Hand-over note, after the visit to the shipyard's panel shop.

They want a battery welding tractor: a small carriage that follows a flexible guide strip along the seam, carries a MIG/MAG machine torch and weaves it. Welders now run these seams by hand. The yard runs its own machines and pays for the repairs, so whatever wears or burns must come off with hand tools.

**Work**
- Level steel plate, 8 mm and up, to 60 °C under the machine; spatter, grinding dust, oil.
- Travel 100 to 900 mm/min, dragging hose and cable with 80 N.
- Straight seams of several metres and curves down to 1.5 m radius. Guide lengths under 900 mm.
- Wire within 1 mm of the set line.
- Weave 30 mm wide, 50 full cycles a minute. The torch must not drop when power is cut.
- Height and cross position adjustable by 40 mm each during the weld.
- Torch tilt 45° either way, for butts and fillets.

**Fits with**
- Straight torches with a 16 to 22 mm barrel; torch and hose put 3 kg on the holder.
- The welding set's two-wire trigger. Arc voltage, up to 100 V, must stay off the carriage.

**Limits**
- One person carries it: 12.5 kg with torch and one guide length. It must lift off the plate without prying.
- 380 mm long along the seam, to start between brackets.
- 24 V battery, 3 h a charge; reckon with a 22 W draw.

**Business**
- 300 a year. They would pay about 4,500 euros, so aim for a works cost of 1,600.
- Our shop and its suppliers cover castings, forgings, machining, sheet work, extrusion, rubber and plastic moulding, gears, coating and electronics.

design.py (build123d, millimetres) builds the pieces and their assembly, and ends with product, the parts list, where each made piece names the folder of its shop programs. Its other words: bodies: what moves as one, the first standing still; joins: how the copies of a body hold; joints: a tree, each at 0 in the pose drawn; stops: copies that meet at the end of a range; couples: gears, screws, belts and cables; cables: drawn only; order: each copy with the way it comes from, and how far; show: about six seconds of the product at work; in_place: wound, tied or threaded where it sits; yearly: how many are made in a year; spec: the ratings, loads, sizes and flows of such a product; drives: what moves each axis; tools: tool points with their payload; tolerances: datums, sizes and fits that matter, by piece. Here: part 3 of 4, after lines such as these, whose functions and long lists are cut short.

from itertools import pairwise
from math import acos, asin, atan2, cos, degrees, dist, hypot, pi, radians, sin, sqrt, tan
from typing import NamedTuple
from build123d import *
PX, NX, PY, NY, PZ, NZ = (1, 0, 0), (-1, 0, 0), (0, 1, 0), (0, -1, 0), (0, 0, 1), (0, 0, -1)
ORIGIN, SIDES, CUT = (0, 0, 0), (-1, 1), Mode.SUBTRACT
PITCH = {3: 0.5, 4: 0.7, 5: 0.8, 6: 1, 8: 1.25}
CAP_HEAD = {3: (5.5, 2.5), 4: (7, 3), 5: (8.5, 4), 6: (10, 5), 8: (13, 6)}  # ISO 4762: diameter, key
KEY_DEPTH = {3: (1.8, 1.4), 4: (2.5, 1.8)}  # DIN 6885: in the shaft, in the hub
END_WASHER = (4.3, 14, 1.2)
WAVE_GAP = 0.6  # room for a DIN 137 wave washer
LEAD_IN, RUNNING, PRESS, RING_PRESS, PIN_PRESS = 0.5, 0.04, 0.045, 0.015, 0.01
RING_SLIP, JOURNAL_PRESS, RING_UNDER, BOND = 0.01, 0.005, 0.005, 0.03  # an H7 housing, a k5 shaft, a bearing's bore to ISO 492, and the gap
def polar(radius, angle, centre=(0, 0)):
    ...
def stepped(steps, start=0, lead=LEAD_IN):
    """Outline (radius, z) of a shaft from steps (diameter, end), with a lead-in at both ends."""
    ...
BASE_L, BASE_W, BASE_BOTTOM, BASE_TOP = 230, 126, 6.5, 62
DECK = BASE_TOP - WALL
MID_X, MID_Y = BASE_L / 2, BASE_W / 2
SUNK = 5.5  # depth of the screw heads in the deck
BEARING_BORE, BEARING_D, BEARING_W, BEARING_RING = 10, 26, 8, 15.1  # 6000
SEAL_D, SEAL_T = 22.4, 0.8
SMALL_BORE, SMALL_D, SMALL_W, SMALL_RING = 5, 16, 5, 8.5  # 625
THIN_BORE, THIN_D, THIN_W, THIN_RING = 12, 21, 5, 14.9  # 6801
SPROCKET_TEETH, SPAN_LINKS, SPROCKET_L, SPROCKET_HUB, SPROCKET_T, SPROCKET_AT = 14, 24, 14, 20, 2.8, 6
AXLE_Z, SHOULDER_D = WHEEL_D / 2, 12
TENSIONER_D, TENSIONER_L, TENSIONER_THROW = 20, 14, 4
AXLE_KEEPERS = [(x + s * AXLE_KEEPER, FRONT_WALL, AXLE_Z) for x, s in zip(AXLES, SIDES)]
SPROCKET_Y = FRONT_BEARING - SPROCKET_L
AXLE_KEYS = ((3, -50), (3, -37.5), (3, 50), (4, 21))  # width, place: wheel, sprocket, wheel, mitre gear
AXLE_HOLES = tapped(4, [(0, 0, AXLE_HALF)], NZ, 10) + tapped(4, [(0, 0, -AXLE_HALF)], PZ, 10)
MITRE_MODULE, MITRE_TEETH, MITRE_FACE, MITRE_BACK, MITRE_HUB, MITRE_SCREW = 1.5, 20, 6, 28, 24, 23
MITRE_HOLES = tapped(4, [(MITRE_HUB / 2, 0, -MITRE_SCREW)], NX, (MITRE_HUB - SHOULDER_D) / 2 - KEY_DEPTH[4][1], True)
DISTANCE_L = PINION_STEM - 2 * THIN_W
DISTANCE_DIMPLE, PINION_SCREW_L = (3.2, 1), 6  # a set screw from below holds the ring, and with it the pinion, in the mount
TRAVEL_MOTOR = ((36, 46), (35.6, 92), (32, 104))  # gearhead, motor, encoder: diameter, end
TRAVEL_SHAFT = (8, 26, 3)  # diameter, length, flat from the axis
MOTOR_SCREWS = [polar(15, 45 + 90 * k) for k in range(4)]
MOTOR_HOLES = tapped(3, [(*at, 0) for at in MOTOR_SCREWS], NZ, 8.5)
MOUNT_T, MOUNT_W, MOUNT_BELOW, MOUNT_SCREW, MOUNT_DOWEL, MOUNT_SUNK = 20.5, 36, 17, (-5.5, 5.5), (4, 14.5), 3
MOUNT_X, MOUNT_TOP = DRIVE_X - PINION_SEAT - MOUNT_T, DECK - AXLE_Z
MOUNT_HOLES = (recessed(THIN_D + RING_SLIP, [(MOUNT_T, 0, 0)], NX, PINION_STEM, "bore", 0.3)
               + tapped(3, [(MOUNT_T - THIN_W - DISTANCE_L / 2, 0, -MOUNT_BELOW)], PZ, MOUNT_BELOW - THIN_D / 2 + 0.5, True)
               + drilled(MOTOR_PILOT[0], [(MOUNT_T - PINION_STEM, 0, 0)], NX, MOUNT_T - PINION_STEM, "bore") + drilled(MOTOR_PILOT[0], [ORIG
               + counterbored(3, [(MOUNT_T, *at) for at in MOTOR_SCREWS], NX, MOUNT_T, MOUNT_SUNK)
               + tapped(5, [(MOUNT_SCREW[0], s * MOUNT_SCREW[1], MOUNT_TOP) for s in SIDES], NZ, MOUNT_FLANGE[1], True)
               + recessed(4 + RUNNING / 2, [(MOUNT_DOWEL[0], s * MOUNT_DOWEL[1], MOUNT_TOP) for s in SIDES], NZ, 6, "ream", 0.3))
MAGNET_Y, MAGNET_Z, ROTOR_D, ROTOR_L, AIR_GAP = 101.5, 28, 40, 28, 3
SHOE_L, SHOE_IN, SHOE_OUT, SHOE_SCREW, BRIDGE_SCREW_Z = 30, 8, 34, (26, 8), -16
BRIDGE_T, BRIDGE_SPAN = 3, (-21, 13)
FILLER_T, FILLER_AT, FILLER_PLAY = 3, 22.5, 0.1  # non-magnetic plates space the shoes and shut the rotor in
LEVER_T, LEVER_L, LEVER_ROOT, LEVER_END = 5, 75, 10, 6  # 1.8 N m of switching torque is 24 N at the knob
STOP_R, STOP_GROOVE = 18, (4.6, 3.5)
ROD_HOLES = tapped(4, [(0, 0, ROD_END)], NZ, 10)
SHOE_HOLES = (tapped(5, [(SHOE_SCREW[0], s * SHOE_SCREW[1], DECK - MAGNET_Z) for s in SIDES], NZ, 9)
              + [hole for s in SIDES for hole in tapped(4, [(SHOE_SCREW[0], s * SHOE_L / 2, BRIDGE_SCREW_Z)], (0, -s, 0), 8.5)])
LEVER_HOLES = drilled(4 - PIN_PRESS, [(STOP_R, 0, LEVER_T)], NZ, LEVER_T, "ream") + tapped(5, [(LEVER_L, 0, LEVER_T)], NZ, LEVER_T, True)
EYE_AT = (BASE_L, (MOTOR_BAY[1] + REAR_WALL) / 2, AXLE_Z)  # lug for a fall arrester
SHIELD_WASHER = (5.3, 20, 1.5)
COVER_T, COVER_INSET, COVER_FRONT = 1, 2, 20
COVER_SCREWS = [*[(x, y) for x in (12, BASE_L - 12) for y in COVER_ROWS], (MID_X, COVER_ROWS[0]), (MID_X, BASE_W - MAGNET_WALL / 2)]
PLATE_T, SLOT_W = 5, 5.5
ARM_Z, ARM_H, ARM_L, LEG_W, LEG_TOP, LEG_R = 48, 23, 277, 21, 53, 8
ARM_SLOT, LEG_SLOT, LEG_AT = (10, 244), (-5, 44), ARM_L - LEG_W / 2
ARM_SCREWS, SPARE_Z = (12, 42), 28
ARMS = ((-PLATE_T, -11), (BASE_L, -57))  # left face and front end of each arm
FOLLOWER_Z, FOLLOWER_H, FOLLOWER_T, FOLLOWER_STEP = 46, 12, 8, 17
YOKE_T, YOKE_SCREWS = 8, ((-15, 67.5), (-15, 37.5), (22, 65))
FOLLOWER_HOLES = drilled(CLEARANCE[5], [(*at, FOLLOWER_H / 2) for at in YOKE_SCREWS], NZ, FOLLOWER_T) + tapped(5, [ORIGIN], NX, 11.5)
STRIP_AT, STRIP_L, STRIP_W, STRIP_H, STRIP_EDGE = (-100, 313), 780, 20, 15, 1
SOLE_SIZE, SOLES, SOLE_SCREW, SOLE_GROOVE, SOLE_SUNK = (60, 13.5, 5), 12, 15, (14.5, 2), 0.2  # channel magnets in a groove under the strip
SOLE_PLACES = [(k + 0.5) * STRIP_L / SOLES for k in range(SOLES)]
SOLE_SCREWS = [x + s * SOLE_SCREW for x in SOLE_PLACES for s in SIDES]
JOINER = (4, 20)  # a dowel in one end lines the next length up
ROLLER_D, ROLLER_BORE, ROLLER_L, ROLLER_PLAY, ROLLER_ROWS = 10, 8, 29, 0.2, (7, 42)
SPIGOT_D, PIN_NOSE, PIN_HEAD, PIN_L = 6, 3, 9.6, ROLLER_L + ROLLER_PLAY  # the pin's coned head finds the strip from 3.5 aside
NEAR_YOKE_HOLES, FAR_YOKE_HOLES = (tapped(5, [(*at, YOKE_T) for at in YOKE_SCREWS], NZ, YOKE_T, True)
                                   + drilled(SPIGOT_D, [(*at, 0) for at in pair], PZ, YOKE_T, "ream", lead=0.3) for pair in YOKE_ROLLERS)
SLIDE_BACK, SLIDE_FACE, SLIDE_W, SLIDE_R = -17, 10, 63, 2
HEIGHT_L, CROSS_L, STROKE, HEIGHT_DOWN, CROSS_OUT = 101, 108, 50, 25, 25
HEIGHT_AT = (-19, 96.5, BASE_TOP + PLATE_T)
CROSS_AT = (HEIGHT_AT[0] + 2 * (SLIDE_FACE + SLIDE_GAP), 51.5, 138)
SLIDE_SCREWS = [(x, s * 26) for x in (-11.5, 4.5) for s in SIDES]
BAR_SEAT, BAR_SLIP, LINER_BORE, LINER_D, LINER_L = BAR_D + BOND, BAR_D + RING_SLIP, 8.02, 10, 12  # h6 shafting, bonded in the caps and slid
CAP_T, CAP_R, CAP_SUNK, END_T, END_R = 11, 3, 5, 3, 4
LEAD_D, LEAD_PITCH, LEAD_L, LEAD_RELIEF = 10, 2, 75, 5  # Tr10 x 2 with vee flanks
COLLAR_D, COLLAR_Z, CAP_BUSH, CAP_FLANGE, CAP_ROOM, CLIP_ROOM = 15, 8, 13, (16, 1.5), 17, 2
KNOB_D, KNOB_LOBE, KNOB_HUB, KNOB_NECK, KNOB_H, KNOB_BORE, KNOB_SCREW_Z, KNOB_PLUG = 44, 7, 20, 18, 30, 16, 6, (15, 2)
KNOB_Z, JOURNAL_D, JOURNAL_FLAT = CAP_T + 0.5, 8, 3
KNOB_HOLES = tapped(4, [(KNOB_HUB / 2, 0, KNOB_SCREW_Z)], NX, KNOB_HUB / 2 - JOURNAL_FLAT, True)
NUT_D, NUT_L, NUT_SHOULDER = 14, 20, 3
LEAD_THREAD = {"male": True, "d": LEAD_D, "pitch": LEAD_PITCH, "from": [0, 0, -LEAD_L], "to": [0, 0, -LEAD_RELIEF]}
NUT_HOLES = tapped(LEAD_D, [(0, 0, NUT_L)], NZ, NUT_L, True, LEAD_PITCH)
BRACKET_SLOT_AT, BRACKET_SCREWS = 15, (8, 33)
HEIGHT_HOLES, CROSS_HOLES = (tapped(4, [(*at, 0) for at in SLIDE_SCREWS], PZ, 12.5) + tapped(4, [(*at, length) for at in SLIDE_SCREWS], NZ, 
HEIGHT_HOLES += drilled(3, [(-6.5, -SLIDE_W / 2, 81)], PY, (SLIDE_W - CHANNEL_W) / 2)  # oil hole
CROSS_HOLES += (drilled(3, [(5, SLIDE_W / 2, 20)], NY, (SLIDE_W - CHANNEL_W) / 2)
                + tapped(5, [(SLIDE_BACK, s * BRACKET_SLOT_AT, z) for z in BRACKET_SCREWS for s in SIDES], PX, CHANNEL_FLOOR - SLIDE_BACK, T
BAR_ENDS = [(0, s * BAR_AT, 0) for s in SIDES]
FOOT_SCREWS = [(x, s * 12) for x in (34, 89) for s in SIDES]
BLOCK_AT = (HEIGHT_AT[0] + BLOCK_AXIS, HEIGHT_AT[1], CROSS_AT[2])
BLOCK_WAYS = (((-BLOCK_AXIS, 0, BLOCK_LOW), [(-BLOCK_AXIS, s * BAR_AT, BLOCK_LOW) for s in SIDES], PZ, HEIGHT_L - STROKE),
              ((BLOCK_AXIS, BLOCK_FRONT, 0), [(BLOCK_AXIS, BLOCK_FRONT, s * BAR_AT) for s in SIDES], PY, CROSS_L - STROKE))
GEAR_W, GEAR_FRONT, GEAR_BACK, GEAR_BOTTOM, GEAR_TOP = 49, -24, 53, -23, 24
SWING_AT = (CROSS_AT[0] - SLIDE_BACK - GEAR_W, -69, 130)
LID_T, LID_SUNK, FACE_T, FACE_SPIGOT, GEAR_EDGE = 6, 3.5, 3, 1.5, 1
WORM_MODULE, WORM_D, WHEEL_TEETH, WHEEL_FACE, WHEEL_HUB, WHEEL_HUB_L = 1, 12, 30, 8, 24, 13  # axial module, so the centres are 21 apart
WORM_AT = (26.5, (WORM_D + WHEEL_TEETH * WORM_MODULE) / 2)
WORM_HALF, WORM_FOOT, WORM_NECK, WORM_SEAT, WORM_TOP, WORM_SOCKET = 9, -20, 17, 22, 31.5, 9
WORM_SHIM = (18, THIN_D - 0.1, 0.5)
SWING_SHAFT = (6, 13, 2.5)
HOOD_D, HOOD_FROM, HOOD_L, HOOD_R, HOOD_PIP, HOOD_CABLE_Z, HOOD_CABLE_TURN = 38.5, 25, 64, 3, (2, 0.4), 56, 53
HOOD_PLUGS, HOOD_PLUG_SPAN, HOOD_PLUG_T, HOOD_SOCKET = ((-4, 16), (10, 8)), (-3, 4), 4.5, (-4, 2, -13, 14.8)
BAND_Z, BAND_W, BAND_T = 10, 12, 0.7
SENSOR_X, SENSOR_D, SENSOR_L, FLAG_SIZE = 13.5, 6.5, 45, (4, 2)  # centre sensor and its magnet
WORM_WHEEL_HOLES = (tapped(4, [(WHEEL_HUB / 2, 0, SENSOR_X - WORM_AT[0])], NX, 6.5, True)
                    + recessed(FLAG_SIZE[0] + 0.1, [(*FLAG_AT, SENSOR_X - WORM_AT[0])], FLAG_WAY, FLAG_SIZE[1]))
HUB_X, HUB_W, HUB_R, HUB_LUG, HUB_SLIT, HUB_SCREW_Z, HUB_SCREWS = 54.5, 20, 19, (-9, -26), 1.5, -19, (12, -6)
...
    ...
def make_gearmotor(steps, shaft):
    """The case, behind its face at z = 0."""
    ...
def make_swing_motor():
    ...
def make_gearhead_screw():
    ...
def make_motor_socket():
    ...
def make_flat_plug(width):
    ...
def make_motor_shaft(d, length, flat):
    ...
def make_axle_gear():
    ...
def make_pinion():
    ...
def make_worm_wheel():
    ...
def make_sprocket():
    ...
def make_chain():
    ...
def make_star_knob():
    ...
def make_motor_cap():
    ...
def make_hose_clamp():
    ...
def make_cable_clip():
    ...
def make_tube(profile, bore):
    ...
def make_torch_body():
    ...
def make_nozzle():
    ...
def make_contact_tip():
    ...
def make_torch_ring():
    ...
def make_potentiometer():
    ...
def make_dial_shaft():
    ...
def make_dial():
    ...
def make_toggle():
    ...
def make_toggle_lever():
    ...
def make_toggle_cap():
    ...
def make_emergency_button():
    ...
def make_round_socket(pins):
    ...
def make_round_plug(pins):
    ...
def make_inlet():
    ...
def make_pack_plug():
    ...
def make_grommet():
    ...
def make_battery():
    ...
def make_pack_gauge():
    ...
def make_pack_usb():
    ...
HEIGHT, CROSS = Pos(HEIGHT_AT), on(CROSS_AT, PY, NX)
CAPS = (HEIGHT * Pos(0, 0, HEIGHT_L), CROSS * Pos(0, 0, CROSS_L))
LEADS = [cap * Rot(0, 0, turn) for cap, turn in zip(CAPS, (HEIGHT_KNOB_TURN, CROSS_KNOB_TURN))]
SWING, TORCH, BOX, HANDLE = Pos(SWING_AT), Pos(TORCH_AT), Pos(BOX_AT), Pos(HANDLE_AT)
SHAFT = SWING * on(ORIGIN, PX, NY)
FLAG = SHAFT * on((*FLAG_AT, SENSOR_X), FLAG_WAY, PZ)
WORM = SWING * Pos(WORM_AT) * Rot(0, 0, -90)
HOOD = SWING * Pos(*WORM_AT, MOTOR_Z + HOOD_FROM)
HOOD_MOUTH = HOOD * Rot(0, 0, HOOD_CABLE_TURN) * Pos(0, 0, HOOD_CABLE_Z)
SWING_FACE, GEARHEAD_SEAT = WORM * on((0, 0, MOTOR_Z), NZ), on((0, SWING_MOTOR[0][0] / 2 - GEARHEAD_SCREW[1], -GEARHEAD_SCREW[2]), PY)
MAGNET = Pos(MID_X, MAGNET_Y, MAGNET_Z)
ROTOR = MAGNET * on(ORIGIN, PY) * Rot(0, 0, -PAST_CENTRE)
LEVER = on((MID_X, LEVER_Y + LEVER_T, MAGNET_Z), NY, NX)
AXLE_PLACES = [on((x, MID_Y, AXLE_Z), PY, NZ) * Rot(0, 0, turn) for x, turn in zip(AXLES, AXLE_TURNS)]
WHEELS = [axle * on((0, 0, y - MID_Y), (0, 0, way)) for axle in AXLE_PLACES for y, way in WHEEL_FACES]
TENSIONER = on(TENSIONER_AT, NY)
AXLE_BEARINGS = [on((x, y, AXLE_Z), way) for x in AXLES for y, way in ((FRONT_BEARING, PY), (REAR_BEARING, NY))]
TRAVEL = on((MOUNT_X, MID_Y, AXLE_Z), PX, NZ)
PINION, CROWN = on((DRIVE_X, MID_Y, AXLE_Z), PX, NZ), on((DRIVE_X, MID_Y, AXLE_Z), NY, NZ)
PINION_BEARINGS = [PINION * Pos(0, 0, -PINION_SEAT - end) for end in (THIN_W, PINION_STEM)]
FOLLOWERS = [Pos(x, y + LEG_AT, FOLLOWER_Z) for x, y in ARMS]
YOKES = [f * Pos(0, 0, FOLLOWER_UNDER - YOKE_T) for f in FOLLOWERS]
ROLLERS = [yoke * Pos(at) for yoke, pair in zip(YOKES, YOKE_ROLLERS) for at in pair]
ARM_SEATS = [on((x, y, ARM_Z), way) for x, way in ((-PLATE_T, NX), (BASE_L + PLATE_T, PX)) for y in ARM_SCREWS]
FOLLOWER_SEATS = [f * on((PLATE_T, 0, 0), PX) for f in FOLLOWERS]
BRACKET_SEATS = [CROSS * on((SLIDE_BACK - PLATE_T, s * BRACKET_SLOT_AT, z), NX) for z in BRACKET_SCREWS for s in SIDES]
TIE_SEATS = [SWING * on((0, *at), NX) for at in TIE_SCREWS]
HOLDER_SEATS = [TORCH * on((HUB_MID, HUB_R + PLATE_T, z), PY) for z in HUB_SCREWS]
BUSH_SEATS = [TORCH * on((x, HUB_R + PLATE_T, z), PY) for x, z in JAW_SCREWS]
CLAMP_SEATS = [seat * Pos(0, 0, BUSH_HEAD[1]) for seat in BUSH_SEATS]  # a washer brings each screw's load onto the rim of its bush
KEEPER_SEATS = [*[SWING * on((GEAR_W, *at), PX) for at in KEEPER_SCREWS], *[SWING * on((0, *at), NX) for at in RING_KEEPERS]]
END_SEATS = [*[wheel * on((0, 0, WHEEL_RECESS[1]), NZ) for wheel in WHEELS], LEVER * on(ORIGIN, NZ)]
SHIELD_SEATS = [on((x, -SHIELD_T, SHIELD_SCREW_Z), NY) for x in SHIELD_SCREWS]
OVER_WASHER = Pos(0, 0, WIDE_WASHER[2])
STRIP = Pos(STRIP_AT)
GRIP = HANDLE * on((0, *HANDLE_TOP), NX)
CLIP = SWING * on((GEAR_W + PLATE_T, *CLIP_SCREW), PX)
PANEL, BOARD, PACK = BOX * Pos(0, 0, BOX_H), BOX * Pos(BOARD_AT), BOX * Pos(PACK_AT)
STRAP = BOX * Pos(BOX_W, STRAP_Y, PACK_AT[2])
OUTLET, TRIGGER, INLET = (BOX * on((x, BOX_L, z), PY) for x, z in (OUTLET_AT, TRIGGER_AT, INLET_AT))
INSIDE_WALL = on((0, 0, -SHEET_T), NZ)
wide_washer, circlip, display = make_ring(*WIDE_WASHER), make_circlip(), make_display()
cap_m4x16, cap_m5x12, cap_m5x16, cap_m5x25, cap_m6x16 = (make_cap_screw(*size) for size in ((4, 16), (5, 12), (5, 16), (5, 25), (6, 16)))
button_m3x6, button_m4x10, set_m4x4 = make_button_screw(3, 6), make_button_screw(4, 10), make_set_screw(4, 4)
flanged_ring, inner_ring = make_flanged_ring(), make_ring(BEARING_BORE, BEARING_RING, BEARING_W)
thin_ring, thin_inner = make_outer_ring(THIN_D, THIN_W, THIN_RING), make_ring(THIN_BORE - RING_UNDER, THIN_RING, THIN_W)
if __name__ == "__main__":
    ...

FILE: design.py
    gear_key, toggle, toggle_lever = make_key(4), make_toggle(), make_toggle_lever()
    liner = make_tube(stepped([(LINER_D, LINER_L)], lead=0.3), LINER_BORE)
    cap_bush = make_tube(stepped([(CAP_BUSH, COLLAR_Z - CAP_FLANGE[1]), (CAP_FLANGE[0], COLLAR_Z)], CLIP_ROOM, 0.3), LEAD_D + RUNNING)
    key_floor = SHOULDER_D / 2 - KEY_DEPTH[4][0]

    def each(places, piece):
        return [place * piece for place in places]

    assembly = Compound(children=[
        Location() * make_base(),  # Base-1
        on(ORIGIN, NY) * make_shield(),  # Shield-1
        *each(SHIELD_SEATS, make_ring(*SHIELD_WASHER)),  # Shield washer
        *each([seat * Pos(0, 0, SHIELD_WASHER[2]) for seat in SHIELD_SEATS], make_button_screw(5, 12)),  # Shield screw
        Pos(0, 0, BASE_BOTTOM - COVER_T) * make_bottom_cover(),  # Bottom cover-1
        *each([on((*at, BASE_BOTTOM - COVER_T), NZ) for at in COVER_SCREWS], button_m3x6),  # Cover screw
        on(EYE_AT, PX) * make_eye_bolt(),  # Eye bolt-1
        *each(AXLE_PLACES, make_axle()),  # Axle
        *each([*AXLE_BEARINGS, SWING * on((GEAR_W, 0, 0), NX)], flanged_ring),  # Flanged bearing outer
        *each([*AXLE_BEARINGS, SWING * on((GEAR_W, 0, 0), NX)], inner_ring),  # Flanged bearing inner
        *each([on(at, NY) for at in AXLE_KEEPERS], wide_washer),  # Axle keeper
        *each([on(at, NY) * OVER_WASHER for at in AXLE_KEEPERS], make_button_screw(5, 12)),  # Axle keeper screw
        *each([axle * Pos(BEARING_BORE / 2 - KEY_DEPTH[3][0], 0, z) for axle in AXLE_PLACES for _, z in AXLE_KEYS[:3]], make_key(3)),  # Axle key
        *each([AXLE_PLACES[0] * Pos(key_floor, 0, AXLE_KEYS[3][1]), SHAFT * Pos(key_floor, 0, SHAFT_KEY_AT)], gear_key),  # Gear key
        *each(WHEELS, make_wheel_hub()),  # Wheel hub
        *each(WHEELS, make_tyre()),  # Tyre
        *each(END_SEATS, make_ring(*END_WASHER)),  # End washer
        *each([seat * Pos(0, 0, END_WASHER[2]) for seat in END_SEATS], button_m4x10),  # End screw
        *each([axle * Pos(0, 0, SPROCKET_Y - MID_Y) for axle in AXLE_PLACES], make_sprocket()),  # Sprocket
        on((MID_X, SPROCKET_Y + SPROCKET_AT, AXLE_Z), NY) * make_chain(),  # Chain-1
        TENSIONER * Pos(-TENSIONER_THROW, 0) * make_chain_tensioner(),  # Chain tensioner-1
        TENSIONER * Pos(0, 0, TENSIONER_L) * cap_m5x25,  # Tensioner screw-1
        CROWN * make_axle_gear(),  # Axle mitre gear-1
        PINION * make_pinion(),  # Motor mitre gear-1
        CROWN * on((key_floor + 8, 0, -MITRE_SCREW), PX) * set_m4x4,  # Short set screw-1
        *each(PINION_BEARINGS, thin_ring),  # Pinion bearing outer
        *each(PINION_BEARINGS, thin_inner),  # Pinion bearing inner
        PINION_BEARINGS[1] * Pos(0, 0, THIN_W) * make_distance_ring(),  # Distance ring-1
        PINION_BEARINGS[1] * on(((THIN_D - 0.1) / 2 - DISTANCE_DIMPLE[1] + PINION_SCREW_L, 0, THIN_W + DISTANCE_L / 2), PX) * make_set_screw(3, PINION_SCREW_L),  # Pinion screw-1
        Pos(MOUNT_X, MID_Y, AXLE_Z) * make_motor_mount(),  # Motor mount-1
        TRAVEL * make_gearmotor(TRAVEL_MOTOR, TRAVEL_SHAFT),  # Travel motor-1
        TRAVEL * make_motor_shaft(*TRAVEL_SHAFT),  # Travel motor shaft-1
        *each([TRAVEL * Pos(*at, MOUNT_T - MOUNT_SUNK) for at in MOTOR_SCREWS], make_cap_screw(3, 25)),  # Mount screw
        *each([Pos(at) * Pos(0, 0, -SUNK) for at in BASE_SUNK_SCREWS], cap_m5x12),  # Deck screw
        *each([Pos(x, y, DECK - 5.5) for x, y, _ in BASE_DOWELS], make_dowel(4, 14)),  # Mount dowel
        *each([MAGNET, MAGNET * Rot(0, 0, 180)], make_pole_shoe()),  # Pole shoe
        *each([MAGNET * Pos(0, 0, s * FILLER_AT) for s in SIDES], make_pole_filler()),  # Pole filler
        MAGNET * on((0, -SHOE_L / 2, 0), NY) * make_magnet_bridge(),  # Magnet bridge-1
        *each([MAGNET * on((s * SHOE_SCREW[0], -SHOE_L / 2 - BRIDGE_T, BRIDGE_SCREW_Z), NY) for s in SIDES], button_m4x10),  # Bridge screw
        ROTOR * make_magnet_rod(),  # Magnet rod-1
        ROTOR * make_holding_magnet(),  # Holding magnet-1
        LEVER * make_magnet_lever(),  # Magnet lever-1
        LEVER * Pos(STOP_R, 0, 0) * make_dowel(4, 8),  # Stop pin-1
        LEVER * on((LEVER_L, 0, 0), NZ) * make_ball_knob(),  # Ball knob-1
        on((MID_X, BASE_W, MAGNET_Z), PY) * make_ring(8.4, 16, 0.5),  # Wave washer-1

        *each([on((x, y, ARM_Z), PX) for x, y in ARMS], make_guide_arm()),  # Guide arm
        *each(ARM_SEATS, wide_washer),  # Arm washer
        *each([seat * OVER_WASHER for seat in ARM_SEATS], cap_m5x16),  # Arm screw
        *each(FOLLOWERS, make_follower()),  # Follower
        *each(FOLLOWER_SEATS, wide_washer),  # Follower washer
        *each([seat * OVER_WASHER for seat in FOLLOWER_SEATS], cap_m5x16),  # Follower screw
        YOKES[0] * make_near_yoke(),  # Near yoke-1
        YOKES[1] * make_far_yoke(),  # Far yoke-1
        *each([f * Pos(*at, FOLLOWER_H / 2) for f in FOLLOWERS for at in YOKE_SCREWS], cap_m5x16),  # Yoke screw
        *each(ROLLERS, make_roller_pin()),  # Roller pin
        *each([roller * Pos(0, 0, -PIN_L) for roller in ROLLERS], make_guide_roller()),  # Guide roller
        STRIP * Pos(0, 0, SOLE_SIZE[2] - SOLE_GROOVE[1]) * make_guide_strip(),  # Guide strip-1
        *each([STRIP * Pos(x, 0) for x in SOLE_PLACES], make_strip_magnet()),  # Strip magnet
        *each([STRIP * on((x, 0, SOLE_SUNK), NZ) for x in SOLE_SCREWS], make_chipboard_screw(3, 12)),  # Strip screw
        STRIP * on((STRIP_L - JOINER[1] / 2, 0, SOLE_SIZE[2] - SOLE_GROOVE[1] + STRIP_H / 2), PX) * make_dowel(*JOINER),  # Strip dowel-1

        HEIGHT * make_slide_foot(),  # Slide foot-1
        *each([HEIGHT * Pos(at) for at in FOOT_SCREWS], make_cap_screw(5, 14)),  # Foot screw
        HEIGHT * make_height_housing(),  # Height housing-1
        *each([HEIGHT * on((*at, -PLATE_T), NZ) for at in SLIDE_SCREWS], cap_m4x16),  # Housing screw
        CROSS * make_cross_housing(),  # Cross housing-1
        CROSS * make_end_plate(),  # End plate-1
        *each([CROSS * on((*at, -END_T), NZ) for at in SLIDE_SCREWS], make_pan_screw(4, 12)),  # End plate screw
        *each(CAPS, make_slide_cap()),  # Slide cap
        *each([cap * Pos(*at, CAP_T - CAP_SUNK) for cap in CAPS for at in SLIDE_SCREWS], cap_m4x16),  # Cap screw
        *each([HEIGHT * Pos(at) for at in BAR_ENDS], make_height_bar()),  # Height bar
        *each([CROSS * Pos(at) for at in BAR_ENDS], make_cross_bar()),  # Cross bar
        Pos(BLOCK_AT) * make_nut_block(),  # Nut block-1
        *each([Pos(BLOCK_AT) * on(at, way) * Pos(0, 0, z) for _, bars, way, length in BLOCK_WAYS for z in (0, length - LINER_L) for at in bars], liner),  # Slide bush
        *each([cap * Pos(0, 0, -room - NUT_SHOULDER - NUT_L) for cap, room in zip(CAPS, (STROKE - HEIGHT_DOWN, CROSS_OUT))], make_lead_nut()),  # Lead nut
        *each(LEADS, make_lead_screw()),  # Lead screw
        *each(CAPS, cap_bush),  # Cap bush
        *each([cap * Pos(0, 0, CLIP_ROOM - WAVE_GAP) for cap in CAPS], make_ring(10.5, 15, WAVE_GAP)),  # Lead wave washer
        *each([lead * Pos(0, 0, CLIP_ROOM - WAVE_GAP - 1) for lead in LEADS], circlip),  # Lead circlip
        *each([lead * Pos(0, 0, KNOB_Z) for lead in LEADS], make_star_knob()),  # Star knob
        *each([lead * Pos(0, 0, KNOB_Z + KNOB_H - KNOB_PLUG[1]) for lead in LEADS], make_turned(stepped([(KNOB_PLUG[0], KNOB_PLUG[1] + LEAD_IN)]))),  # Knob plug
        *each([lead * on((JOURNAL_FLAT + 6, 0, KNOB_Z + KNOB_SCREW_Z), PX) for lead in LEADS], make_set_screw(4, 6)),  # Set screw

        SWING * on((GEAR_W, 0, 0), PX) * make_oscillator_bracket(),  # Oscillator bracket-1
        *each(BRACKET_SEATS, wide_washer),  # Bracket washer
        *each([seat * OVER_WASHER for seat in BRACKET_SEATS], make_cap_screw(5, 14)),  # Bracket screw
        CLIP * make_cable_clip(),  # Cable clip-1
        CLIP * on((0, 0, -PLATE_T), NZ) * cap_m6x16,  # Clip screw-1
        CLIP * Pos(0, 0, 2 * CLIP_T) * make_nut(6, 10, 5.2),  # Clip nut-1
        SWING * make_gearbox(),  # Gearbox-1
        *each(TIE_SEATS, wide_washer),  # Gearbox washer
        *each([seat * OVER_WASHER for seat in TIE_SEATS], make_cap_screw(5, 55)),  # Gearbox screw
        SWING * on((0, *GREASE_PLUG), NX) * set_m4x4,  # Grease plug-1
        SWING * Pos(0, 0, GEAR_TOP) * make_gearbox_lid(),  # Gearbox lid-1
        *each([SWING * Pos(*at, GEAR_TOP + LID_T) for at in LID_SCREWS], make_cap_screw(4, 12)),  # Lid screw
        SWING * Pos(0, GEAR_FRONT, 0) * make_gearbox_cover(),  # Gearbox cover-1
        *each([SWING * on((x, GEAR_FRONT - FACE_T, z), NY) for x, z in FACE_SCREWS], make_countersunk_screw(3, 8)),  # Front screw
        SWING * Pos(*WORM_AT, GEAR_TOP + LID_T) * make_motor_spacer(),  # Motor spacer-1
        SWING_FACE * make_swing_motor(),  # Swing motor-1
        SWING_FACE * make_motor_shaft(*SWING_SHAFT),  # Swing motor shaft-1
        SWING_FACE * GEARHEAD_SEAT * make_gearhead_screw(),  # Gearhead screw-1
        HOOD_MOUTH * make_motor_socket(),  # Encoder socket-1
        HOOD_MOUTH * Pos(0, HOOD_PLUGS[0][0]) * make_flat_plug(HOOD_PLUGS[0][1]),  # Loom plug-1
        HOOD_MOUTH * Pos(0, HOOD_PLUGS[1][0]) * make_flat_plug(HOOD_PLUGS[1][1]),  # Sensor plug-1
        *each([WORM * on((*at, GEAR_TOP + LID_SUNK), NZ) for at in MOTOR_SCREWS], make_cap_screw(3, 16)),  # Spacer screw
        HOOD * Rot(0, 0, HOOD_CABLE_TURN) * make_motor_cap(),  # Motor cap-1
        HOOD * Pos(0, 0, BAND_Z) * make_hose_clamp(),  # Hose clamp-1
        WORM * make_worm(),  # Worm-1
        WORM * Pos(0, 0, WORM_FOOT) * make_outer_ring(SMALL_D, SMALL_W, SMALL_RING),  # Worm bearing outer-1
        WORM * Pos(0, 0, WORM_FOOT) * make_ring(SMALL_BORE - RING_UNDER, SMALL_RING, SMALL_W),  # Worm bearing inner-1
        WORM * Pos(0, 0, WORM_SEAT) * thin_ring,  # Top bearing outer-1
        WORM * Pos(0, 0, WORM_SEAT) * thin_inner,  # Top bearing inner-1
        WORM * Pos(0, 0, WORM_SEAT + THIN_W) * make_ring(*WORM_SHIM),  # Worm shim-1
        SHAFT * make_swing_shaft(),  # Swing shaft-1
        SHAFT * Pos(0, 0, WORM_AT[0]) * make_worm_wheel(),  # Worm wheel-1
        SHAFT * on((key_floor + 8, 0, SENSOR_X), PX) * set_m4x4,  # Short set screw-2
        FLAG * make_turned(stepped([FLAG_SIZE], lead=0.2)),  # Centre magnet-1
        SWING * on((SENSOR_X, WHEEL_HUB / 2 + 1, 0), PY) * make_dowel(SENSOR_D, SENSOR_L),  # Centre sensor-1
        SHAFT * make_sealed_ring(),  # Swing bearing outer-1
        SHAFT * inner_ring,  # Swing bearing inner-1
        SHAFT * Pos(0, 0, 0.3) * make_ring(BEARING_RING + 0.1, SEAL_D, SEAL_T),  # Swing bearing seal-1
        SHAFT * on(ORIGIN, NZ) * make_ring(5.3, 13, 1),  # Shaft washer-1
        SHAFT * on((0, 0, -1), NZ) * make_pan_screw(5, 8),  # Shaft screw-1
        SHAFT * Pos(0, 0, GEAR_W) * circlip,  # Circlip-1
        *each(KEEPER_SEATS, make_ring(*KEEPER_WASHER)),  # Keeper washer
        *each([seat * Pos(0, 0, KEEPER_WASHER[2]) for seat in KEEPER_SEATS], button_m3x6),  # Keeper screw

        SWING * Pos(HUB_X, 0, 0) * make_swing_hub(),  # Swing hub-1
        TORCH * on((HUB_MID, HUB_LUG[0], HUB_SCREW_Z), NY) * make_cap_screw(8, 25),  # Hub screw-1
        TORCH * on((0, HUB_R + PLATE_T, 0), NY) * make_torch_bracket(),  # Torch bracket-1
        *each(HOLDER_SEATS, wide_washer),  # Holder washer
        *each([seat * OVER_WASHER for seat in HOLDER_SEATS], cap_m5x16),  # Holder screw
        TORCH * on((0, HUB_R, 0), NY) * make_insulator(),  # Insulator-1
        *each(BUSH_SEATS, make_insulating_bush()),  # Insulating bush
        *each(CLAMP_SEATS, wide_washer),  # Clamp washer
        *each([seat * OVER_WASHER for seat in CLAMP_SEATS], cap_m5x25),  # Clamp screw
        TORCH * make_fixed_jaw(),  # Fixed jaw-1
        TORCH * make_hinged_jaw(),  # Hinged jaw-1
        TORCH * Pos(*HINGE_AT, -HINGE_L / 2) * make_dowel(HINGE_D, HINGE_L),  # Hinge pin-1
        TORCH * on((STUD_X, STUD_ROOT, 0), PY) * make_turned(stepped([(8, 0)], -STUD_L, 0.6)),  # Clamp stud-1
        TORCH * on((STUD_X, LOOSE_TAIL, 0), NY) * make_clamp_wheel(),  # Clamp wheel-1
        TORCH * make_torch_body(),  # Torch body-1
        TORCH * make_tube(SLEEVE_PROFILE, TORCH_CORE),  # Torch sleeve-1
        TORCH * make_nozzle(),  # Torch nozzle-1
        TORCH * make_contact_tip(),  # Contact tip-1
        TORCH * Pos(0, 0, TORCH_RING_Z) * make_torch_ring(),  # Torch ring-1

        HANDLE * on(ORIGIN, PX) * make_handle_bracket(),  # Handle bracket-1
        HANDLE * make_handle_foot(),  # Handle foot-1
        *each([HANDLE * Pos(at) for at in HANDLE_SCREWS], make_ring(6.4, 12, 1.6)),  # Handle washer
        *each([HANDLE * Pos(*at, HANDLE_STUD_UP) for at in HANDLE_SCREWS], make_turned(stepped([(6, 0)], -HANDLE_STUD_L, 0.6))),  # Handle stud
        *each([HANDLE * Pos(*at, 1.6) * Rot(0, 0, 180) for at in HANDLE_SCREWS], make_handle_lever()),  # Handle lever
        GRIP * make_grip(),  # Grip-1
        GRIP * Pos(0, 0, GRIP_L) * make_grip_cap(),  # Grip cap-1
        GRIP * Pos(0, 0, GRIP_L + GRIP_CAP[1] - GRIP_SUNK) * make_cap_screw(8, 100),  # Grip screw-1
        GRIP * on((0, 0, -HANDLE_T), NZ) * make_dome_nut(),  # Dome nut-1

        BOX * make_box_shell(),  # Box shell-1
        BOX * on(ORIGIN, PX) * make_box_side(),  # Box side-1
        BOX * on((BOX_W - SHEET_T, 0, 0), PX) * make_box_end(),  # Box end-1
        *each([BOX * Pos(*at, SHEET_T) for at in BOX_SCREWS], button_m4x10),  # Box screw
        *each([PANEL * Pos(at) * INSIDE_WALL for at in PANEL_SCREWS], make_clinch_nut(3, 6.3, 1.5)),  # Panel clinch nut
        *each([STRAP * on((-SHEET_T, *at), NX) for at in STRAP_SCREWS], make_clinch_nut(4, 7.9, 2)),  # Strap clinch nut
        *each([BOARD * Pos(*at, -BOARD_AT[2]) for at in BOARD_SCREWS], make_ring(3, CLINCH_HOLE[3], BOARD_AT[2])),  # Standoff
        BOX * Pos(GROMMET_AT) * make_grommet(),  # Grommet-1
        BOARD * make_main_board(),  # Main board-1
        *each([BOARD * Pos(*at, BOARD_T) for at in BOARD_SCREWS], button_m3x6),  # Board screw
        OUTLET * make_round_socket(OUTLET_PINS),  # Swing socket-1
        OUTLET * make_round_plug(OUTLET_PINS),  # Swing plug-1
        TRIGGER * make_round_socket(TRIGGER_PINS),  # Trigger socket-1
        *each([OUTLET * INSIDE_WALL, TRIGGER * INSIDE_WALL, PANEL * Pos(EMERGENCY_AT) * on(ORIGIN, NZ)], make_nut(16, 19, 3)),  # Socket nut
        INLET * make_inlet(),  # Power inlet-1
        INLET * INSIDE_WALL * make_nut(8, 11, 2),  # Inlet nut-1
        INLET * make_pack_plug(),  # Pack plug-1
        PANEL * make_panel(),  # Panel-1
        *each([PANEL * Pos(*at, PANEL_T) for at in PANEL_SCREWS], make_pan_screw(3, 6)),  # Panel screw
        *each([PANEL * Pos(at) for at in DIALS], make_potentiometer()),  # Potentiometer
        *each([PANEL * Pos(at) for at in DIALS], make_dial_shaft()),  # Potentiometer shaft
        *each([PANEL * Pos(*at, PANEL_T) for at in DIALS], make_nut(POT_BUSH, 10, PANEL_NUT_T)),  # Dial nut
        *each([PANEL * Pos(*at, PANEL_T + DIAL_LIFT) for at in DIALS], make_dial()),  # Dial knob
        PANEL * Pos(TOGGLES[0]) * toggle,  # Direction switch-1
        PANEL * Pos(TOGGLES[1]) * toggle,  # Weld switch-1
        PANEL * Pos(TOGGLES[2]) * toggle,  # Power switch-1
        PANEL * Pos(TOGGLES[0]) * toggle_lever,  # Direction toggle-1
        PANEL * Pos(TOGGLES[1]) * toggle_lever,  # Weld toggle-1
        PANEL * Pos(TOGGLES[2]) * toggle_lever,  # Power toggle-1
        *each([PANEL * Pos(*at, PANEL_T) for at in TOGGLES[:2]], make_tube(stepped([(15, PANEL_NUT_T)]), TOGGLE_BUSH)),  # Ring nut
        PANEL * Pos(*TOGGLES[2], PANEL_T) * make_nut(TOGGLE_BUSH, 13, PANEL_NUT_T),  # Toggle nut-1
        *each([PANEL * Pos(at) for at in TOGGLES[:2]], make_toggle_cap()),  # Toggle cap
        PANEL * Pos(*EMERGENCY_AT, PANEL_T) * make_ring(*EMERGENCY_RING),  # Emergency ring-1
        PANEL * Pos(EMERGENCY_AT) * make_emergency_button(),  # Emergency button-1
        PANEL * Pos(WINDOWS[0]) * display,  # Display-1
        *each([PANEL * Pos(at) for at in WINDOWS[1:]], display),  # Weave display
        PACK * make_battery(),  # Battery-1
        PACK * make_pack_gauge(),  # Pack gauge-1
        *each([PACK * on((x, PACK_SUNK, z), NY) for x, z in PACK_SOCKETS], make_ring(5.5, PACK_SOCKET_D, PACK_SUNK + 0.5)),  # Pack socket
        PACK * make_pack_usb(),  # Pack USB-1
        STRAP * make_pack_strap(),  # Pack strap-1
        STRAP * on((STRAP_OUT - PAD_FREE, 0, 0), PX) * make_strap_pad(),  # Strap pad-1
        *each([STRAP * on((SHEET_T, *at), PX) for at in STRAP_SCREWS], make_button_screw(4, 6)),  # Strap screw
    ])


# ================================================================ product
def n(name, *numbers):
    """Copies by name: n("Pin", 3) is the first three, n("Pin", 2, 4) the second to the fourth."""
    first, last = (1, *numbers)[-2:] if numbers else (1, 1)
    return [f"{name}-{k}" for k in range(first, last + 1)]


def spot(place, *at):
    return list((place * Pos(*(at or ORIGIN))).position)


def threads(holes):
    return [{"male": False, "d": h.d, "pitch": h.pitch, "from": list(h.at), "to": list(Vector(h.at) + Vector(h.along) * h.depth)} for h in holes if h.kind == "tap"]


def thread(male, d, pitch, z0, z1):
    return [{"male": male, "d": d, "pitch": pitch, "from": [0, 0, z0], "to": [0, 0, z1]}]


def put(copies, way, travel=40):
    return {"put": [copies] if isinstance(copies, str) else copies, "from": list(way), "travel": travel}


def group(name, first, *steps):
    return {"group": name, "steps": [{"put": [first] if isinstance(first, str) else first}, *steps]}


def hinge(name, parent, at, axis, **more):
    return {"name": name, "type": "hinge", "on": parent, "moves": name, "at": list(at), "axis": list(axis), **more}


def slide(name, parent, at, axis, span, **more):
    return hinge(name, parent, at, axis, type="slide", range=list(span), **more)


def lead(d, *points, body="carriage"):
    return {"d": d, "finish": "black rubber", "through": [[point[2] if len(point) > 2 else body, list(point[0]), list(point[1])] for point in points]}


def plug(name):
    return spot(BOARD, *BOARD_PLUGS[name], BOARD_T), NZ


def panel_lead(d, at, depth, name):
    """From a part under the panel to its socket on the board, with its spare length coiled half way."""
    start = spot(PANEL, *at, -depth)
    coil = Pos((Vector(start) + Vector(plug(name)[0])) / 2) * Pos(-COIL_R, -COIL_TURNS * d / 2, -COIL_R / 2)
    quarters = [coil * Pos(0, k * d / 4) * Rot(0, 90 * k, 0) for k in range(4 * COIL_TURNS + 1)]
    return lead(d, (start, NZ), *[(spot(place, COIL_R, 0, 0), -place.z_axis.direction) for place in quarters], plug(name))


ALU, SHEET_ALU, STEEL, STAINLESS = "aluminium 6061-T6", "aluminium 5052-H32", "mild steel S235", "stainless steel 304"
STRONG_ALU, STRONG_STEEL, SHAFTING = "aluminium 7075-T6", "structural steel S355", "hardened shaft steel"
BLACK, RED, DARK_STEEL = "#26282b paint", "#cf2418 paint", "blackened steel"
BLACK_ANODISED, BRONZE = "#26282b anodised aluminium", "#b9834f anodised aluminium"

MADE = {  # material, finish, holes
    "Base": (ALU, "aluminium", BASE_HOLES), "Shield": ("brass C260", "brass", []), "Bottom cover": (SHEET_ALU, "aluminium", []),
    "Axle": ("steel C45", DARK_STEEL, AXLE_HOLES), "Wheel hub": (ALU, BLACK_ANODISED, []), "Tyre": ("rubber NBR", "black rubber", []),
    "Motor mount": (ALU, "aluminium", MOUNT_HOLES), "Distance ring": (ALU, "aluminium", []), "Chain tensioner": ("brass C360", "brass", []),
    "Pole shoe": (STEEL, "zinc steel", SHOE_HOLES), "Pole filler": (STAINLESS, "stainless steel", []), "Magnet bridge": (STAINLESS, "stainless steel", []),
    "Magnet rod": ("brass C360", "brass", ROD_HOLES), "Magnet lever": (STEEL, "zinc steel", LEVER_HOLES),
    "Guide arm": (STRONG_STEEL, "zinc steel", []), "Follower": (ALU, BLACK_ANODISED, FOLLOWER_HOLES), "Guide strip": ("LDPE", "#14b07a plastic", []),
    "Near yoke": (ALU, BLACK_ANODISED, NEAR_YOKE_HOLES), "Far yoke": (ALU, BLACK_ANODISED, FAR_YOKE_HOLES),
    "Roller pin": ("stainless steel 303", "stainless steel", []), "Guide roller": ("brass C360", "nickel", []),
    "Slide foot": (STEEL, DARK_STEEL, []), "Height housing": (ALU, "aluminium", HEIGHT_HOLES), "Cross housing": (ALU, "aluminium", CROSS_HOLES),
    "End plate": (STAINLESS, "stainless steel", []), "Slide cap": (ALU, "aluminium", []), "Height bar": (SHAFTING, "steel", []), "Cross bar": (SHAFTING, "steel", []),
    "Nut block": (ALU, BLACK_ANODISED, []), "Lead nut": ("phosphor bronze", "bronze", NUT_HOLES), "Lead screw": ("steel C45", DARK_STEEL, []),
    "Oscillator bracket": (STEEL, DARK_STEEL, BRACKET_HOLES), "Gearbox": (ALU, BLACK_ANODISED, GEARBOX_HOLES), "Gearbox lid": (ALU, BLACK_ANODISED, []), "Gearbox cover": (ALU, BLACK_ANODISED, []),
    "Motor spacer": (ALU, "aluminium", []), "Worm": ("alloy steel 42CrMo4", "steel", []),
    "Swing shaft": ("steel C45", DARK_STEEL, SHAFT_HOLES), "Swing hub": (ALU, "aluminium", HUB_HOLES), "Torch bracket": (STEEL, DARK_STEEL, []),
    "Insulator": ("phenolic laminate", "#7a4a24 plastic", []), "Insulating bush": ("phenolic laminate", "#7a4a24 plastic", []),
    "Fixed jaw": (STRONG_ALU, BRONZE, FIXED_JAW_HOLES), "Hinged jaw": (STRONG_ALU, BRONZE, []), "Clamp wheel": (ALU, BLACK_ANODISED, HANDWHEEL_HOLES),
    "Handle bracket": (STRONG_STEEL, BLACK, []), "Handle foot": (STRONG_STEEL, BLACK, []), "Grip": ("acetal (POM)", "black plastic", []), "Grip cap": (ALU, "aluminium", []),
    "Box shell": ("steel DC01", RED, []), "Box side": ("steel DC01", RED, []), "Box end": ("steel DC01", RED, []), "Panel": (SHEET_ALU, BLACK_ANODISED, []),
    "Main board": ("FR4", "green solder mask", []), "Pack strap": ("steel DC01", BLACK, []), "Strap pad": ("foam", "black foam", []),
}
BRIGHT_PARTS = {
    "ISO4762 M5x16": ["Arm screw", "Follower screw", "Yoke screw", "Holder screw"], "ISO4762 M5x25": ["Clamp screw"], "ISO4762 M5x25 with thread lock": ["Tensioner screw"], "WOOD 3x12": ["Strip screw"],
    "ISO4762 M4x16": ["Cap screw"], "ISO4762 M8x100": ["Grip screw"], "ISO7380 M3x6 with thread lock": ["Cover screw", "Keeper screw", "Board screw"],
    "ISO7380 M4x10 with thread lock": ["End screw", "Bridge screw", "Box screw"], "ISO7380 M4x6 with thread lock": ["Strap screw"],
    "ISO7045 M4x12 with thread lock": ["End plate screw"], "ISO7045 M5x8 with thread lock": ["Shaft screw"], "ISO7045 M3x6 with thread lock": ["Panel screw"],
    "ISO4026 M4x4": ["Grease plug"], "ISO2338 4x14": ["Mount dowel"], "ISO2338 4x8": ["Stop pin"], "ISO2338 4x20": ["Strip dowel"], "ISO2338 4x32": ["Hinge pin"],
    "ISO4032 M6 with thread lock": ["Clip nut"], "DIN1587 M8 with thread lock": ["Dome nut"], "ISO7089 M6": ["Handle washer"], "DIN137 M8": ["Wave washer"], "ROD M8x70 with thread lock": ["Clamp stud"], "ROD M6x25 with thread lock": ["Handle stud"],
    "CLINCH M3": ["Panel clinch nut"], "CLINCH M4": ["Strap clinch nut"], "STANDOFF M3x10": ["Standoff"], "JACK 5.5x2.1": ["Power inlet"],
    "BEARING 625": ["Worm bearing outer", "Worm bearing inner"], "BEARING 6801": ["Top bearing outer", "Top bearing inner", "Pinion bearing outer", "Pinion bearing inner"],
    "flanged ball bearing F6000-2RS 10 x 26 x 8": ["Flanged bearing outer", "Flanged bearing inner"],
    "large washer ISO 7093 M5": ["Arm washer", "Follower washer", "Bracket washer", "Gearbox washer", "Holder washer", "Clamp washer", "Axle keeper"], "large washer ISO 7093 M3": ["Keeper washer"],
    "washer 5.3 x 20 x 1.5": ["Shield washer"], "washer 4.3 x 14 x 1.2": ["End washer"], "washer 5.3 x 13 x 1": ["Shaft washer"], "bearing shim washer 18 x 21 x 0.5": ["Worm shim"],
    "parallel key DIN 6885 A 3 x 3 x 10": ["Axle key"], "parallel key DIN 6885 A 4 x 4 x 10": ["Gear key"],
}
BLACK_PARTS = {
    "ISO7380 M5x12 with thread lock": ["Shield screw", "Axle keeper screw"], "ISO4762 M3x25": ["Mount screw"], "ISO4762 M3x16": ["Spacer screw"], "ISO4762 M4x12": ["Lid screw"], "ISO4762 M4x16": ["Housing screw"],
    "ISO4762 M5x12": ["Deck screw"], "ISO4762 M5x14": ["Foot screw", "Bracket screw"], "ISO4762 M5x55": ["Gearbox screw"], "ISO4762 M6x16": ["Clip screw"],
    "ISO10642 M3x8": ["Front screw"], "ISO4026 M3x6 with thread lock": ["Pinion screw"], "ISO4026 M4x4 with thread lock": ["Short set screw"], "ISO4026 M4x6 with thread lock": ["Set screw"],
}
MOTOR_RPM, TRAVEL_RATIO, SWING_RATIO = 5000, 721, 27
TRAVEL_UNIT = f"DC gear motor 24 V 12 W {MOTOR_RPM} rpm, suppressed, with 36 mm planetary gearhead {TRAVEL_RATIO}:1, 8 N m, and Hall encoder"
SWING_UNIT = f"DC gear motor 24 V 10 W {MOTOR_RPM} rpm, suppressed, with 37 mm planetary gearhead {SWING_RATIO}:1, 0.4 N m, and Hall encoder"
TORCH_UNIT, PACK_UNIT = "straight MIG/MAG machine torch 350 A", "lithium-ion battery pack 24 V 3 Ah with protection board, thermistor, gauge and switch"
KNOB_UNIT, BEARING_UNIT = "five-lobe star knob 44 mm, brass bush 8 mm", "ball bearing 6000-2RS 10 x 26 x 8"
DIAL_UNIT, DISPLAY_UNIT = "potentiometer 10 kohm 0.1 W, knurled 6 mm shaft", "three-digit LED display module 5 V 0.2 W, two-wire serial"
SWITCHES = {name: f"toggle switch {kind} 30 V 6 A" for name, kind in (("Direction", "on-off-on"), ("Weld", "on-on"), ("Power", "on-off"))}
UNITS = {  # name in the catalogue, finish, more
    "Travel motor": (TRAVEL_UNIT, "steel", {"grams": 480, "threads": threads(MOTOR_HOLES)}), "Travel motor shaft": (TRAVEL_UNIT, "steel", {"grams": 14}),
    "Swing motor": (SWING_UNIT, "#4a4e52 paint", {"grams": 290, "threads": threads(MOTOR_HOLES)}), "Swing motor shaft": (SWING_UNIT, "steel", {"grams": 6}),
    "Gearhead screw": (SWING_UNIT, "zinc steel", {"grams": 0.3}), "Encoder socket": (SWING_UNIT, "white plastic", {"grams": 1}),
    "Loom plug": ("plug JST PH, 7 ways, 2 A", "white plastic", {"grams": 0.5}), "Sensor plug": ("plug JST PH, 3 ways, 2 A", "white plastic", {"grams": 0.3}),
    "Worm wheel": ("throated worm wheel CuSn12, module 1, 30 teeth, bore 12 with keyway", "bronze", {"material": "phosphor bronze", "threads": threads(WORM_WHEEL_HOLES)}),
    "Axle mitre gear": ("hardened mitre gear, module 1.5, 20 teeth, bore 12 with keyway", "steel", {"threads": threads(MITRE_HOLES)}),
    "Motor mitre gear": ("hardened mitre gear, module 1.5, 20 teeth, stem 12 k5, D-bore 8", "steel", {}),
    "Sprocket": ("sprocket 04C, 14 teeth, bore 10 with keyway", DARK_STEEL, {}), "Chain": ("roller chain 04C, 62 links", "steel", {"grams": 55}),
    "Swing bearing outer": (BEARING_UNIT, "zinc steel", {"grams": 13}), "Swing bearing inner": (BEARING_UNIT, "zinc steel", {"grams": 6}), "Swing bearing seal": (BEARING_UNIT, "black plastic", {"grams": 0.3}),
    "Slide bush": ("PTFE-lined wrapped bush ISO 3547 8 x 10 x 12", "bronze", {"grams": 2.4}), "Cap bush": ("flanged sintered bronze bush 10 x 13 x 6", "bronze", {"grams": 3}),
    "Lead wave washer": ("wave spring washer 10.5 x 15, 1.5 free, 40 N", DARK_STEEL, {"material": "spring steel", "grams": 0.2}),
    **dict.fromkeys(("Circlip", "Lead circlip"), ("circlip DIN 471 10 x 1", DARK_STEEL, {"flexible": True, "material": "spring steel"})),
    "Holding magnet": ("neodymium ring magnet N42SH 40 x 8 x 28, magnetised across", "chrome", {"grams": 253}),
    "Centre magnet": ("MAGNET 4x2", "chrome", {}), "Centre sensor": ("Hall sensor 5 V, unipolar, switches at 10 mT, smooth barrel 6.5 x 45", "stainless steel", {"grams": 8}),
    "Strip magnet": ("neodymium channel magnet 60 x 13.5 x 5 with two countersunk holes, 300 N", "zinc steel", {"grams": 29}),
    "Eye bolt": ("eye bolt DIN 580 M6", "zinc steel", {"threads": thread(True, 6, PITCH[6], 0, -11)}),
    "Ball knob": ("ball knob 20 mm with M5 stud", "black plastic", {"grams": 8, "threads": thread(True, 5, PITCH[5], 0, -LEVER_T)}),
    "Handle lever": ("adjustable clamping lever 45 mm with M6 bush", "black plastic", {"grams": 35, "threads": thread(False, 6, PITCH[6], 0, 10)}),
    "Emergency button": ("latching emergency stop button, 16 mm hole, 29 mm head, twist to release, positive opening contact 30 V 3 A", "#cf2418 plastic",
                         {"grams": 20, "threads": thread(True, 16, 1, PANEL_T, -10)}),
    "Emergency ring": ("yellow ring 32 mm for an emergency stop button, 16 mm hole", "#f2c200 plastic", {"grams": 1}),
    "Star knob": (KNOB_UNIT, "black plastic", {"grams": 32, "threads": threads(KNOB_HOLES)}), "Knob plug": (KNOB_UNIT, "#2f6fd6 plastic", {"grams": 0.5}),
    "Motor cap": ("soft PVC end cap 34.5 x 64", "#2a2b2a plastic", {"material": "PVC", "grams": 20}),
    "Hose clamp": ("worm-drive hose clamp 32-44, 12 mm band", "stainless steel", {"grams": 20}), "Cable clip": ("nylon P-clip 6 mm", "black plastic", {"grams": 1}),
    "Torch body": (TORCH_UNIT, "brass", {"grams": 110}), "Torch sleeve": (TORCH_UNIT, "black plastic", {"grams": 15}), "Torch nozzle": (TORCH_UNIT, "chrome", {"grams": 70}),
    "Contact tip": (TORCH_UNIT, "copper", {"grams": 11}), "Torch ring": (TORCH_UNIT, "#d8431f plastic", {"grams": 0.1}),
    "Battery": (PACK_UNIT, "#2b2c2e plastic", {"grams": 540}), "Pack gauge": (PACK_UNIT, "#9fbf3a plastic", {"grams": 1}),
    "Pack socket": (PACK_UNIT, "chrome", {"grams": 1}), "Pack USB": (PACK_UNIT, "chrome", {"grams": 1}), "Pack plug": ("DC plug 5.5 x 2.1, 5 A", "black plastic", {"grams": 4}),
    "Grommet": ("slit rubber grommet for a 20 mm hole", "black rubber", {"material": "rubber", "grams": 2}),
    "Swing socket": ("circular socket GX16, 7 pins, 4 A", "chrome", {"grams": 11, "threads": thread(True, 16, 1, 0, -9) + thread(True, 16, 1, 2, 8)}),
    "Swing plug": ("circular plug GX16, 7 pins, 4 A, with cable clamp", "chrome", {"grams": 16, "threads": thread(False, 16, 1, 3, 8)}),
    "Trigger socket": ("circular socket GX16, 2 pins, 5 A", "chrome", {"grams": 10, "threads": thread(True, 16, 1, 0, -9)}),
    "Socket nut": ("panel nut M16 x 1", "chrome", {"threads": thread(False, 16, 1, 0, 3)}), "Inlet nut": ("panel nut M8 x 1", "chrome", {"threads": thread(False, 8, 1, 0, 2)}),
    "Potentiometer": (DIAL_UNIT, "zinc steel", {"grams": 6, "threads": thread(True, POT_BUSH, 0.75, 0, POT_BUSH_L)}), "Potentiometer shaft": (DIAL_UNIT, "aluminium", {"grams": 1}),
    "Dial nut": ("panel nut M7 x 0.75", "chrome", {"threads": thread(False, POT_BUSH, 0.75, 0, PANEL_NUT_T)}), "Dial knob": ("push-on knob for a knurled 6 mm shaft", "black plastic", {"grams": 4}),
    **{f"{name} switch": (unit, "chrome", {"grams": 11, "threads": thread(True, TOGGLE_BUSH, 0.75, 0, 8)}) for name, unit in SWITCHES.items()},
    **{f"{name} toggle": (unit, "chrome", {"grams": 2}) for name, unit in SWITCHES.items()},
    "Toggle nut": ("panel nut M10 x 0.75", "chrome", {"threads": thread(False, TOGGLE_BUSH, 0.75, 0, PANEL_NUT_T)}), "Toggle cap": ("push-on toggle lever cap", "black plastic", {"grams": 0.7}),
    "Ring nut": ("round panel nut M10 x 0.75", "chrome", {"threads": thread(False, TOGGLE_BUSH, 0.75, 0, PANEL_NUT_T)}),
    "Display": (DISPLAY_UNIT, "#c9c9c7 plastic", {"grams": 6}), "Weave display": (DISPLAY_UNIT, "#4a2229 plastic", {"grams": 6}),
}

HEIGHT_RANGE, CROSS_RANGE = (-HEIGHT_DOWN, STROKE - HEIGHT_DOWN), (-CROSS_OUT, STROKE - CROSS_OUT)
SWING_WIDTH, CENTRE_SHIFT = 10, 8
TORCH_ANGLES = (-124, 222)  # with the cross slide run out; welding uses 45 each way
FILLET_ANGLE = -45  # an upright torch meets the work before its height settings end
JAW_OPEN = -20.3  # a 22 barrel needs -17.5; on one of 16 the jaw shuts 8 degrees further than on this torch
SLOT_PLAY = (SLOT_W - 5) / 2
REACH_RANGE = (CROSS_AT[1] + BRACKET_SCREWS[1] - SWING_AT[1] - BRACKET_SLOT[1] - SLOT_PLAY, CROSS_AT[1] - END_T - SWING_AT[1] - CLIP_SCREW[0] - CAP_HEAD[6][0] / 2)
DEPTH_RANGE = (HUB_SCREWS[0] - HOLDER_SLOT[1] - SLOT_PLAY, HUB_SCREWS[1] - HOLDER_SLOT[0] + SLOT_PLAY)
LEG_ROOT = LEG_R * (1 - cos(asin(1 - (BASE_TOP - ARM_Z - ARM_H / 2) / LEG_R)))  # the fillet at the height of the deck
ARM_RANGES = [(meets - (y + ARM_L - LEG_W), ARM_SCREWS[0] - y - ARM_SLOT[0] + SLOT_PLAY) for (_, y), meets in zip(ARMS, (HEIGHT_AT[1] + SLIDE_W / 2 + LEG_ROOT, BOX_AT[1] + BOX_L))]
FOLLOWER_RANGE = [ARM_Z + z - FOLLOWER_Z + s * SLOT_PLAY for z, s in zip(LEG_SLOT, SIDES)]
FOLLOWER_LIFT = 20  # frees the strip
ENDS = ("near", "far")
TRAVEL_RANGE = (STRIP_AT[0] + ROLLER_D - ARMS[0][0] - ROLLER_ROWS[0], STRIP_AT[0] + STRIP_L - ROLLER_D - ARMS[1][0] - ROLLER_ROWS[1])
WEAVES, WEAVE_STEP = 8, 11
HOOD_WAY = (*polar(-1, HOOD_CABLE_TURN), 0)
LANE_Z, PACK_LEAD_SPAN = DECK - 5, BOX_W + PACK_W / 2 - INLET_AT[0]

product = {
    "name": "Battery welding tractor with torch oscillator",
    "yearly": 300,
    "pieces": {
        **{name: {"folder": name.lower().replace(" ", "_"), "material": material, "finish": finish, "threads": [LEAD_THREAD] if name == "Lead screw" else threads(holes)}
           for name, (material, finish, holes) in MADE.items()},
        **{name: {"bought": size, "finish": finish} for parts, finish in ((BRIGHT_PARTS, "zinc steel"), (BLACK_PARTS, DARK_STEEL)) for size, names in parts.items() for name in names},
        "Hub screw": {"bought": "ISO4762 M8x25", "finish": "#5c3a28 paint"},
        **{name: {"bought": unit, "finish": finish, **more} for name, (unit, finish, more) in UNITS.items()},
    },
    "bodies": {
        "guide": ["Guide strip-1", *n("Strip magnet", SOLES), *n("Strip screw", 2 * SOLES), "Strip dowel-1"],
        "carriage": ["Base-1", "Shield-1", *n("Shield washer", 2), *n("Shield screw", 2), "Bottom cover-1", *n("Cover screw", 6), "Eye bolt-1", *n("Flanged bearing outer", 4), "Chain-1",
                     *n("Axle keeper", 2), *n("Axle keeper screw", 2), "Chain tensioner-1", "Tensioner screw-1", *n("Pinion bearing outer", 2), "Distance ring-1", "Pinion screw-1", *n("Pole filler", 2),
                     "Motor mount-1", "Travel motor-1", *n("Mount screw", 4), *n("Deck screw", 6), *n("Mount dowel", 2), *n("Pole shoe", 2), "Magnet bridge-1",
                     *n("Bridge screw", 2), "Wave washer-1", "Cap bush-1", "Lead wave washer-1", *n("Arm washer", 4), *n("Arm screw", 4), "Slide foot-1", *n("Foot screw", 4), "Height housing-1",
                     *n("Housing screw", 4), "Slide cap-1", *n("Cap screw", 4), *n("Height bar", 2), "Handle bracket-1", "Handle foot-1", *n("Handle washer", 2),
                     *n("Handle stud", 2), *n("Handle lever", 2), "Grip-1", "Grip cap-1", "Grip screw-1", "Dome nut-1", "Box shell-1", "Box side-1", "Box end-1", *n("Box screw", 4),
                     *n("Panel clinch nut", 4), *n("Strap clinch nut", 4), *n("Standoff", 4), "Grommet-1", "Main board-1", *n("Board screw", 4), "Swing socket-1",
                     "Swing plug-1", "Trigger socket-1", *n("Socket nut", 3), "Emergency ring-1", "Emergency button-1", "Power inlet-1", "Inlet nut-1", "Pack plug-1", "Panel-1", *n("Panel screw", 4),
                     *n("Potentiometer", 6), *n("Dial nut", 6), "Direction switch-1", "Weld switch-1", "Power switch-1", *n("Ring nut", 2), "Toggle nut-1",
                     "Display-1", *n("Weave display", 2), "Battery-1", "Pack gauge-1", *n("Pack socket", 2), "Pack USB-1", "Pack strap-1", "Strap pad-1",
                     *n("Strap screw", 4)],
        **{name: [f"Axle-{k}", f"Sprocket-{k}", *n("Axle key", 3 * k - 2, 3 * k), *more,
                  *[copy for piece in ("Flanged bearing inner", "Wheel hub", "Tyre", "End washer", "End screw") for copy in n(piece, 2 * k - 1, 2 * k)]]
           for k, name, more in ((1, "drive axle", ["Axle mitre gear-1", "Gear key-1", "Short set screw-1"]), (2, "second axle", []))},
        "travel pinion": ["Travel motor shaft-1", "Motor mitre gear-1", *n("Pinion bearing inner", 2)],
        "magnet lever": ["Magnet rod-1", "Holding magnet-1", "Magnet lever-1", "Stop pin-1", "Ball knob-1", "End washer-5", "End screw-5"],
        "height slide": ["Nut block-1", *n("Lead nut", 2), *n("Slide bush", 8)],
        **{name: [f"{piece}-{k}" for piece in ("Lead screw", "Lead circlip", "Star knob", "Knob plug", "Set screw")] for k, name in ((1, "height knob"), (2, "cross knob"))},
        "cross slide": ["Cross housing-1", "End plate-1", *n("End plate screw", 4), "Slide cap-2", *n("Cap screw", 5, 8), *n("Cross bar", 2), "Cap bush-2", "Lead wave washer-2",
                        *n("Bracket washer", 4), *n("Bracket screw", 4)],
        "torch reach": ["Oscillator bracket-1", "Cable clip-1", "Clip screw-1", "Clip nut-1",
                        "Gearbox-1", *n("Gearbox washer", 2), *n("Gearbox screw", 2), "Grease plug-1", "Gearbox lid-1", *n("Lid screw", 4), "Gearbox cover-1", *n("Front screw", 2),
                        "Motor spacer-1", "Swing motor-1", *n("Spacer screw", 4), "Motor cap-1", "Hose clamp-1", "Worm bearing outer-1", "Centre sensor-1",
                        "Gearhead screw-1", "Encoder socket-1", "Loom plug-1", "Sensor plug-1", "Top bearing outer-1", "Worm shim-1",
                        "Swing bearing outer-1", "Swing bearing seal-1", "Flanged bearing outer-5", *n("Keeper washer", 4), *n("Keeper screw", 4)],
        "worm": ["Worm-1", "Swing motor shaft-1", "Worm bearing inner-1", "Top bearing inner-1"],
        "swing": ["Swing shaft-1", "Worm wheel-1", "Gear key-2", "Short set screw-2", "Centre magnet-1", "Swing bearing inner-1", "Flanged bearing inner-5", "Shaft washer-1", "Shaft screw-1", "Circlip-1"],
        "torch angle": ["Swing hub-1", "Hub screw-1", *n("Holder washer", 2), *n("Holder screw", 2)],
        "torch depth": ["Torch bracket-1", "Insulator-1", *n("Insulating bush", 2), *n("Clamp washer", 2), *n("Clamp screw", 2),
                        "Fixed jaw-1", "Clamp stud-1", "Torch body-1", "Torch sleeve-1", "Torch nozzle-1", "Contact tip-1", "Torch ring-1"],
        "clamp jaw": ["Hinged jaw-1", "Hinge pin-1"],
        "clamp wheel": ["Clamp wheel-1"],
        **{f"{end} arm": [f"Guide arm-{k}"] for k, end in enumerate(ENDS, 1)},
        **{f"{end} follower": [*[f"{piece}-{k}" for piece in ("Follower", "Follower washer", "Follower screw")],
                               f"{end.title()} yoke-1", *n("Yoke screw", 3 * k - 2, 3 * k), *n("Roller pin", 2 * k - 1, 2 * k)] for k, end in enumerate(ENDS, 1)},
        **{f"dial {k}": [f"Potentiometer shaft-{k}", f"Dial knob-{k}"] for k in range(1, len(DIALS) + 1)},
        "direction toggle": ["Direction toggle-1", "Toggle cap-1"], "weld toggle": ["Weld toggle-1", "Toggle cap-2"], "power toggle": ["Power toggle-1"],
        **{f"roller {k}": [copy] for k, copy in enumerate(n("Guide roller", len(ROLLERS)), 1)},
    },
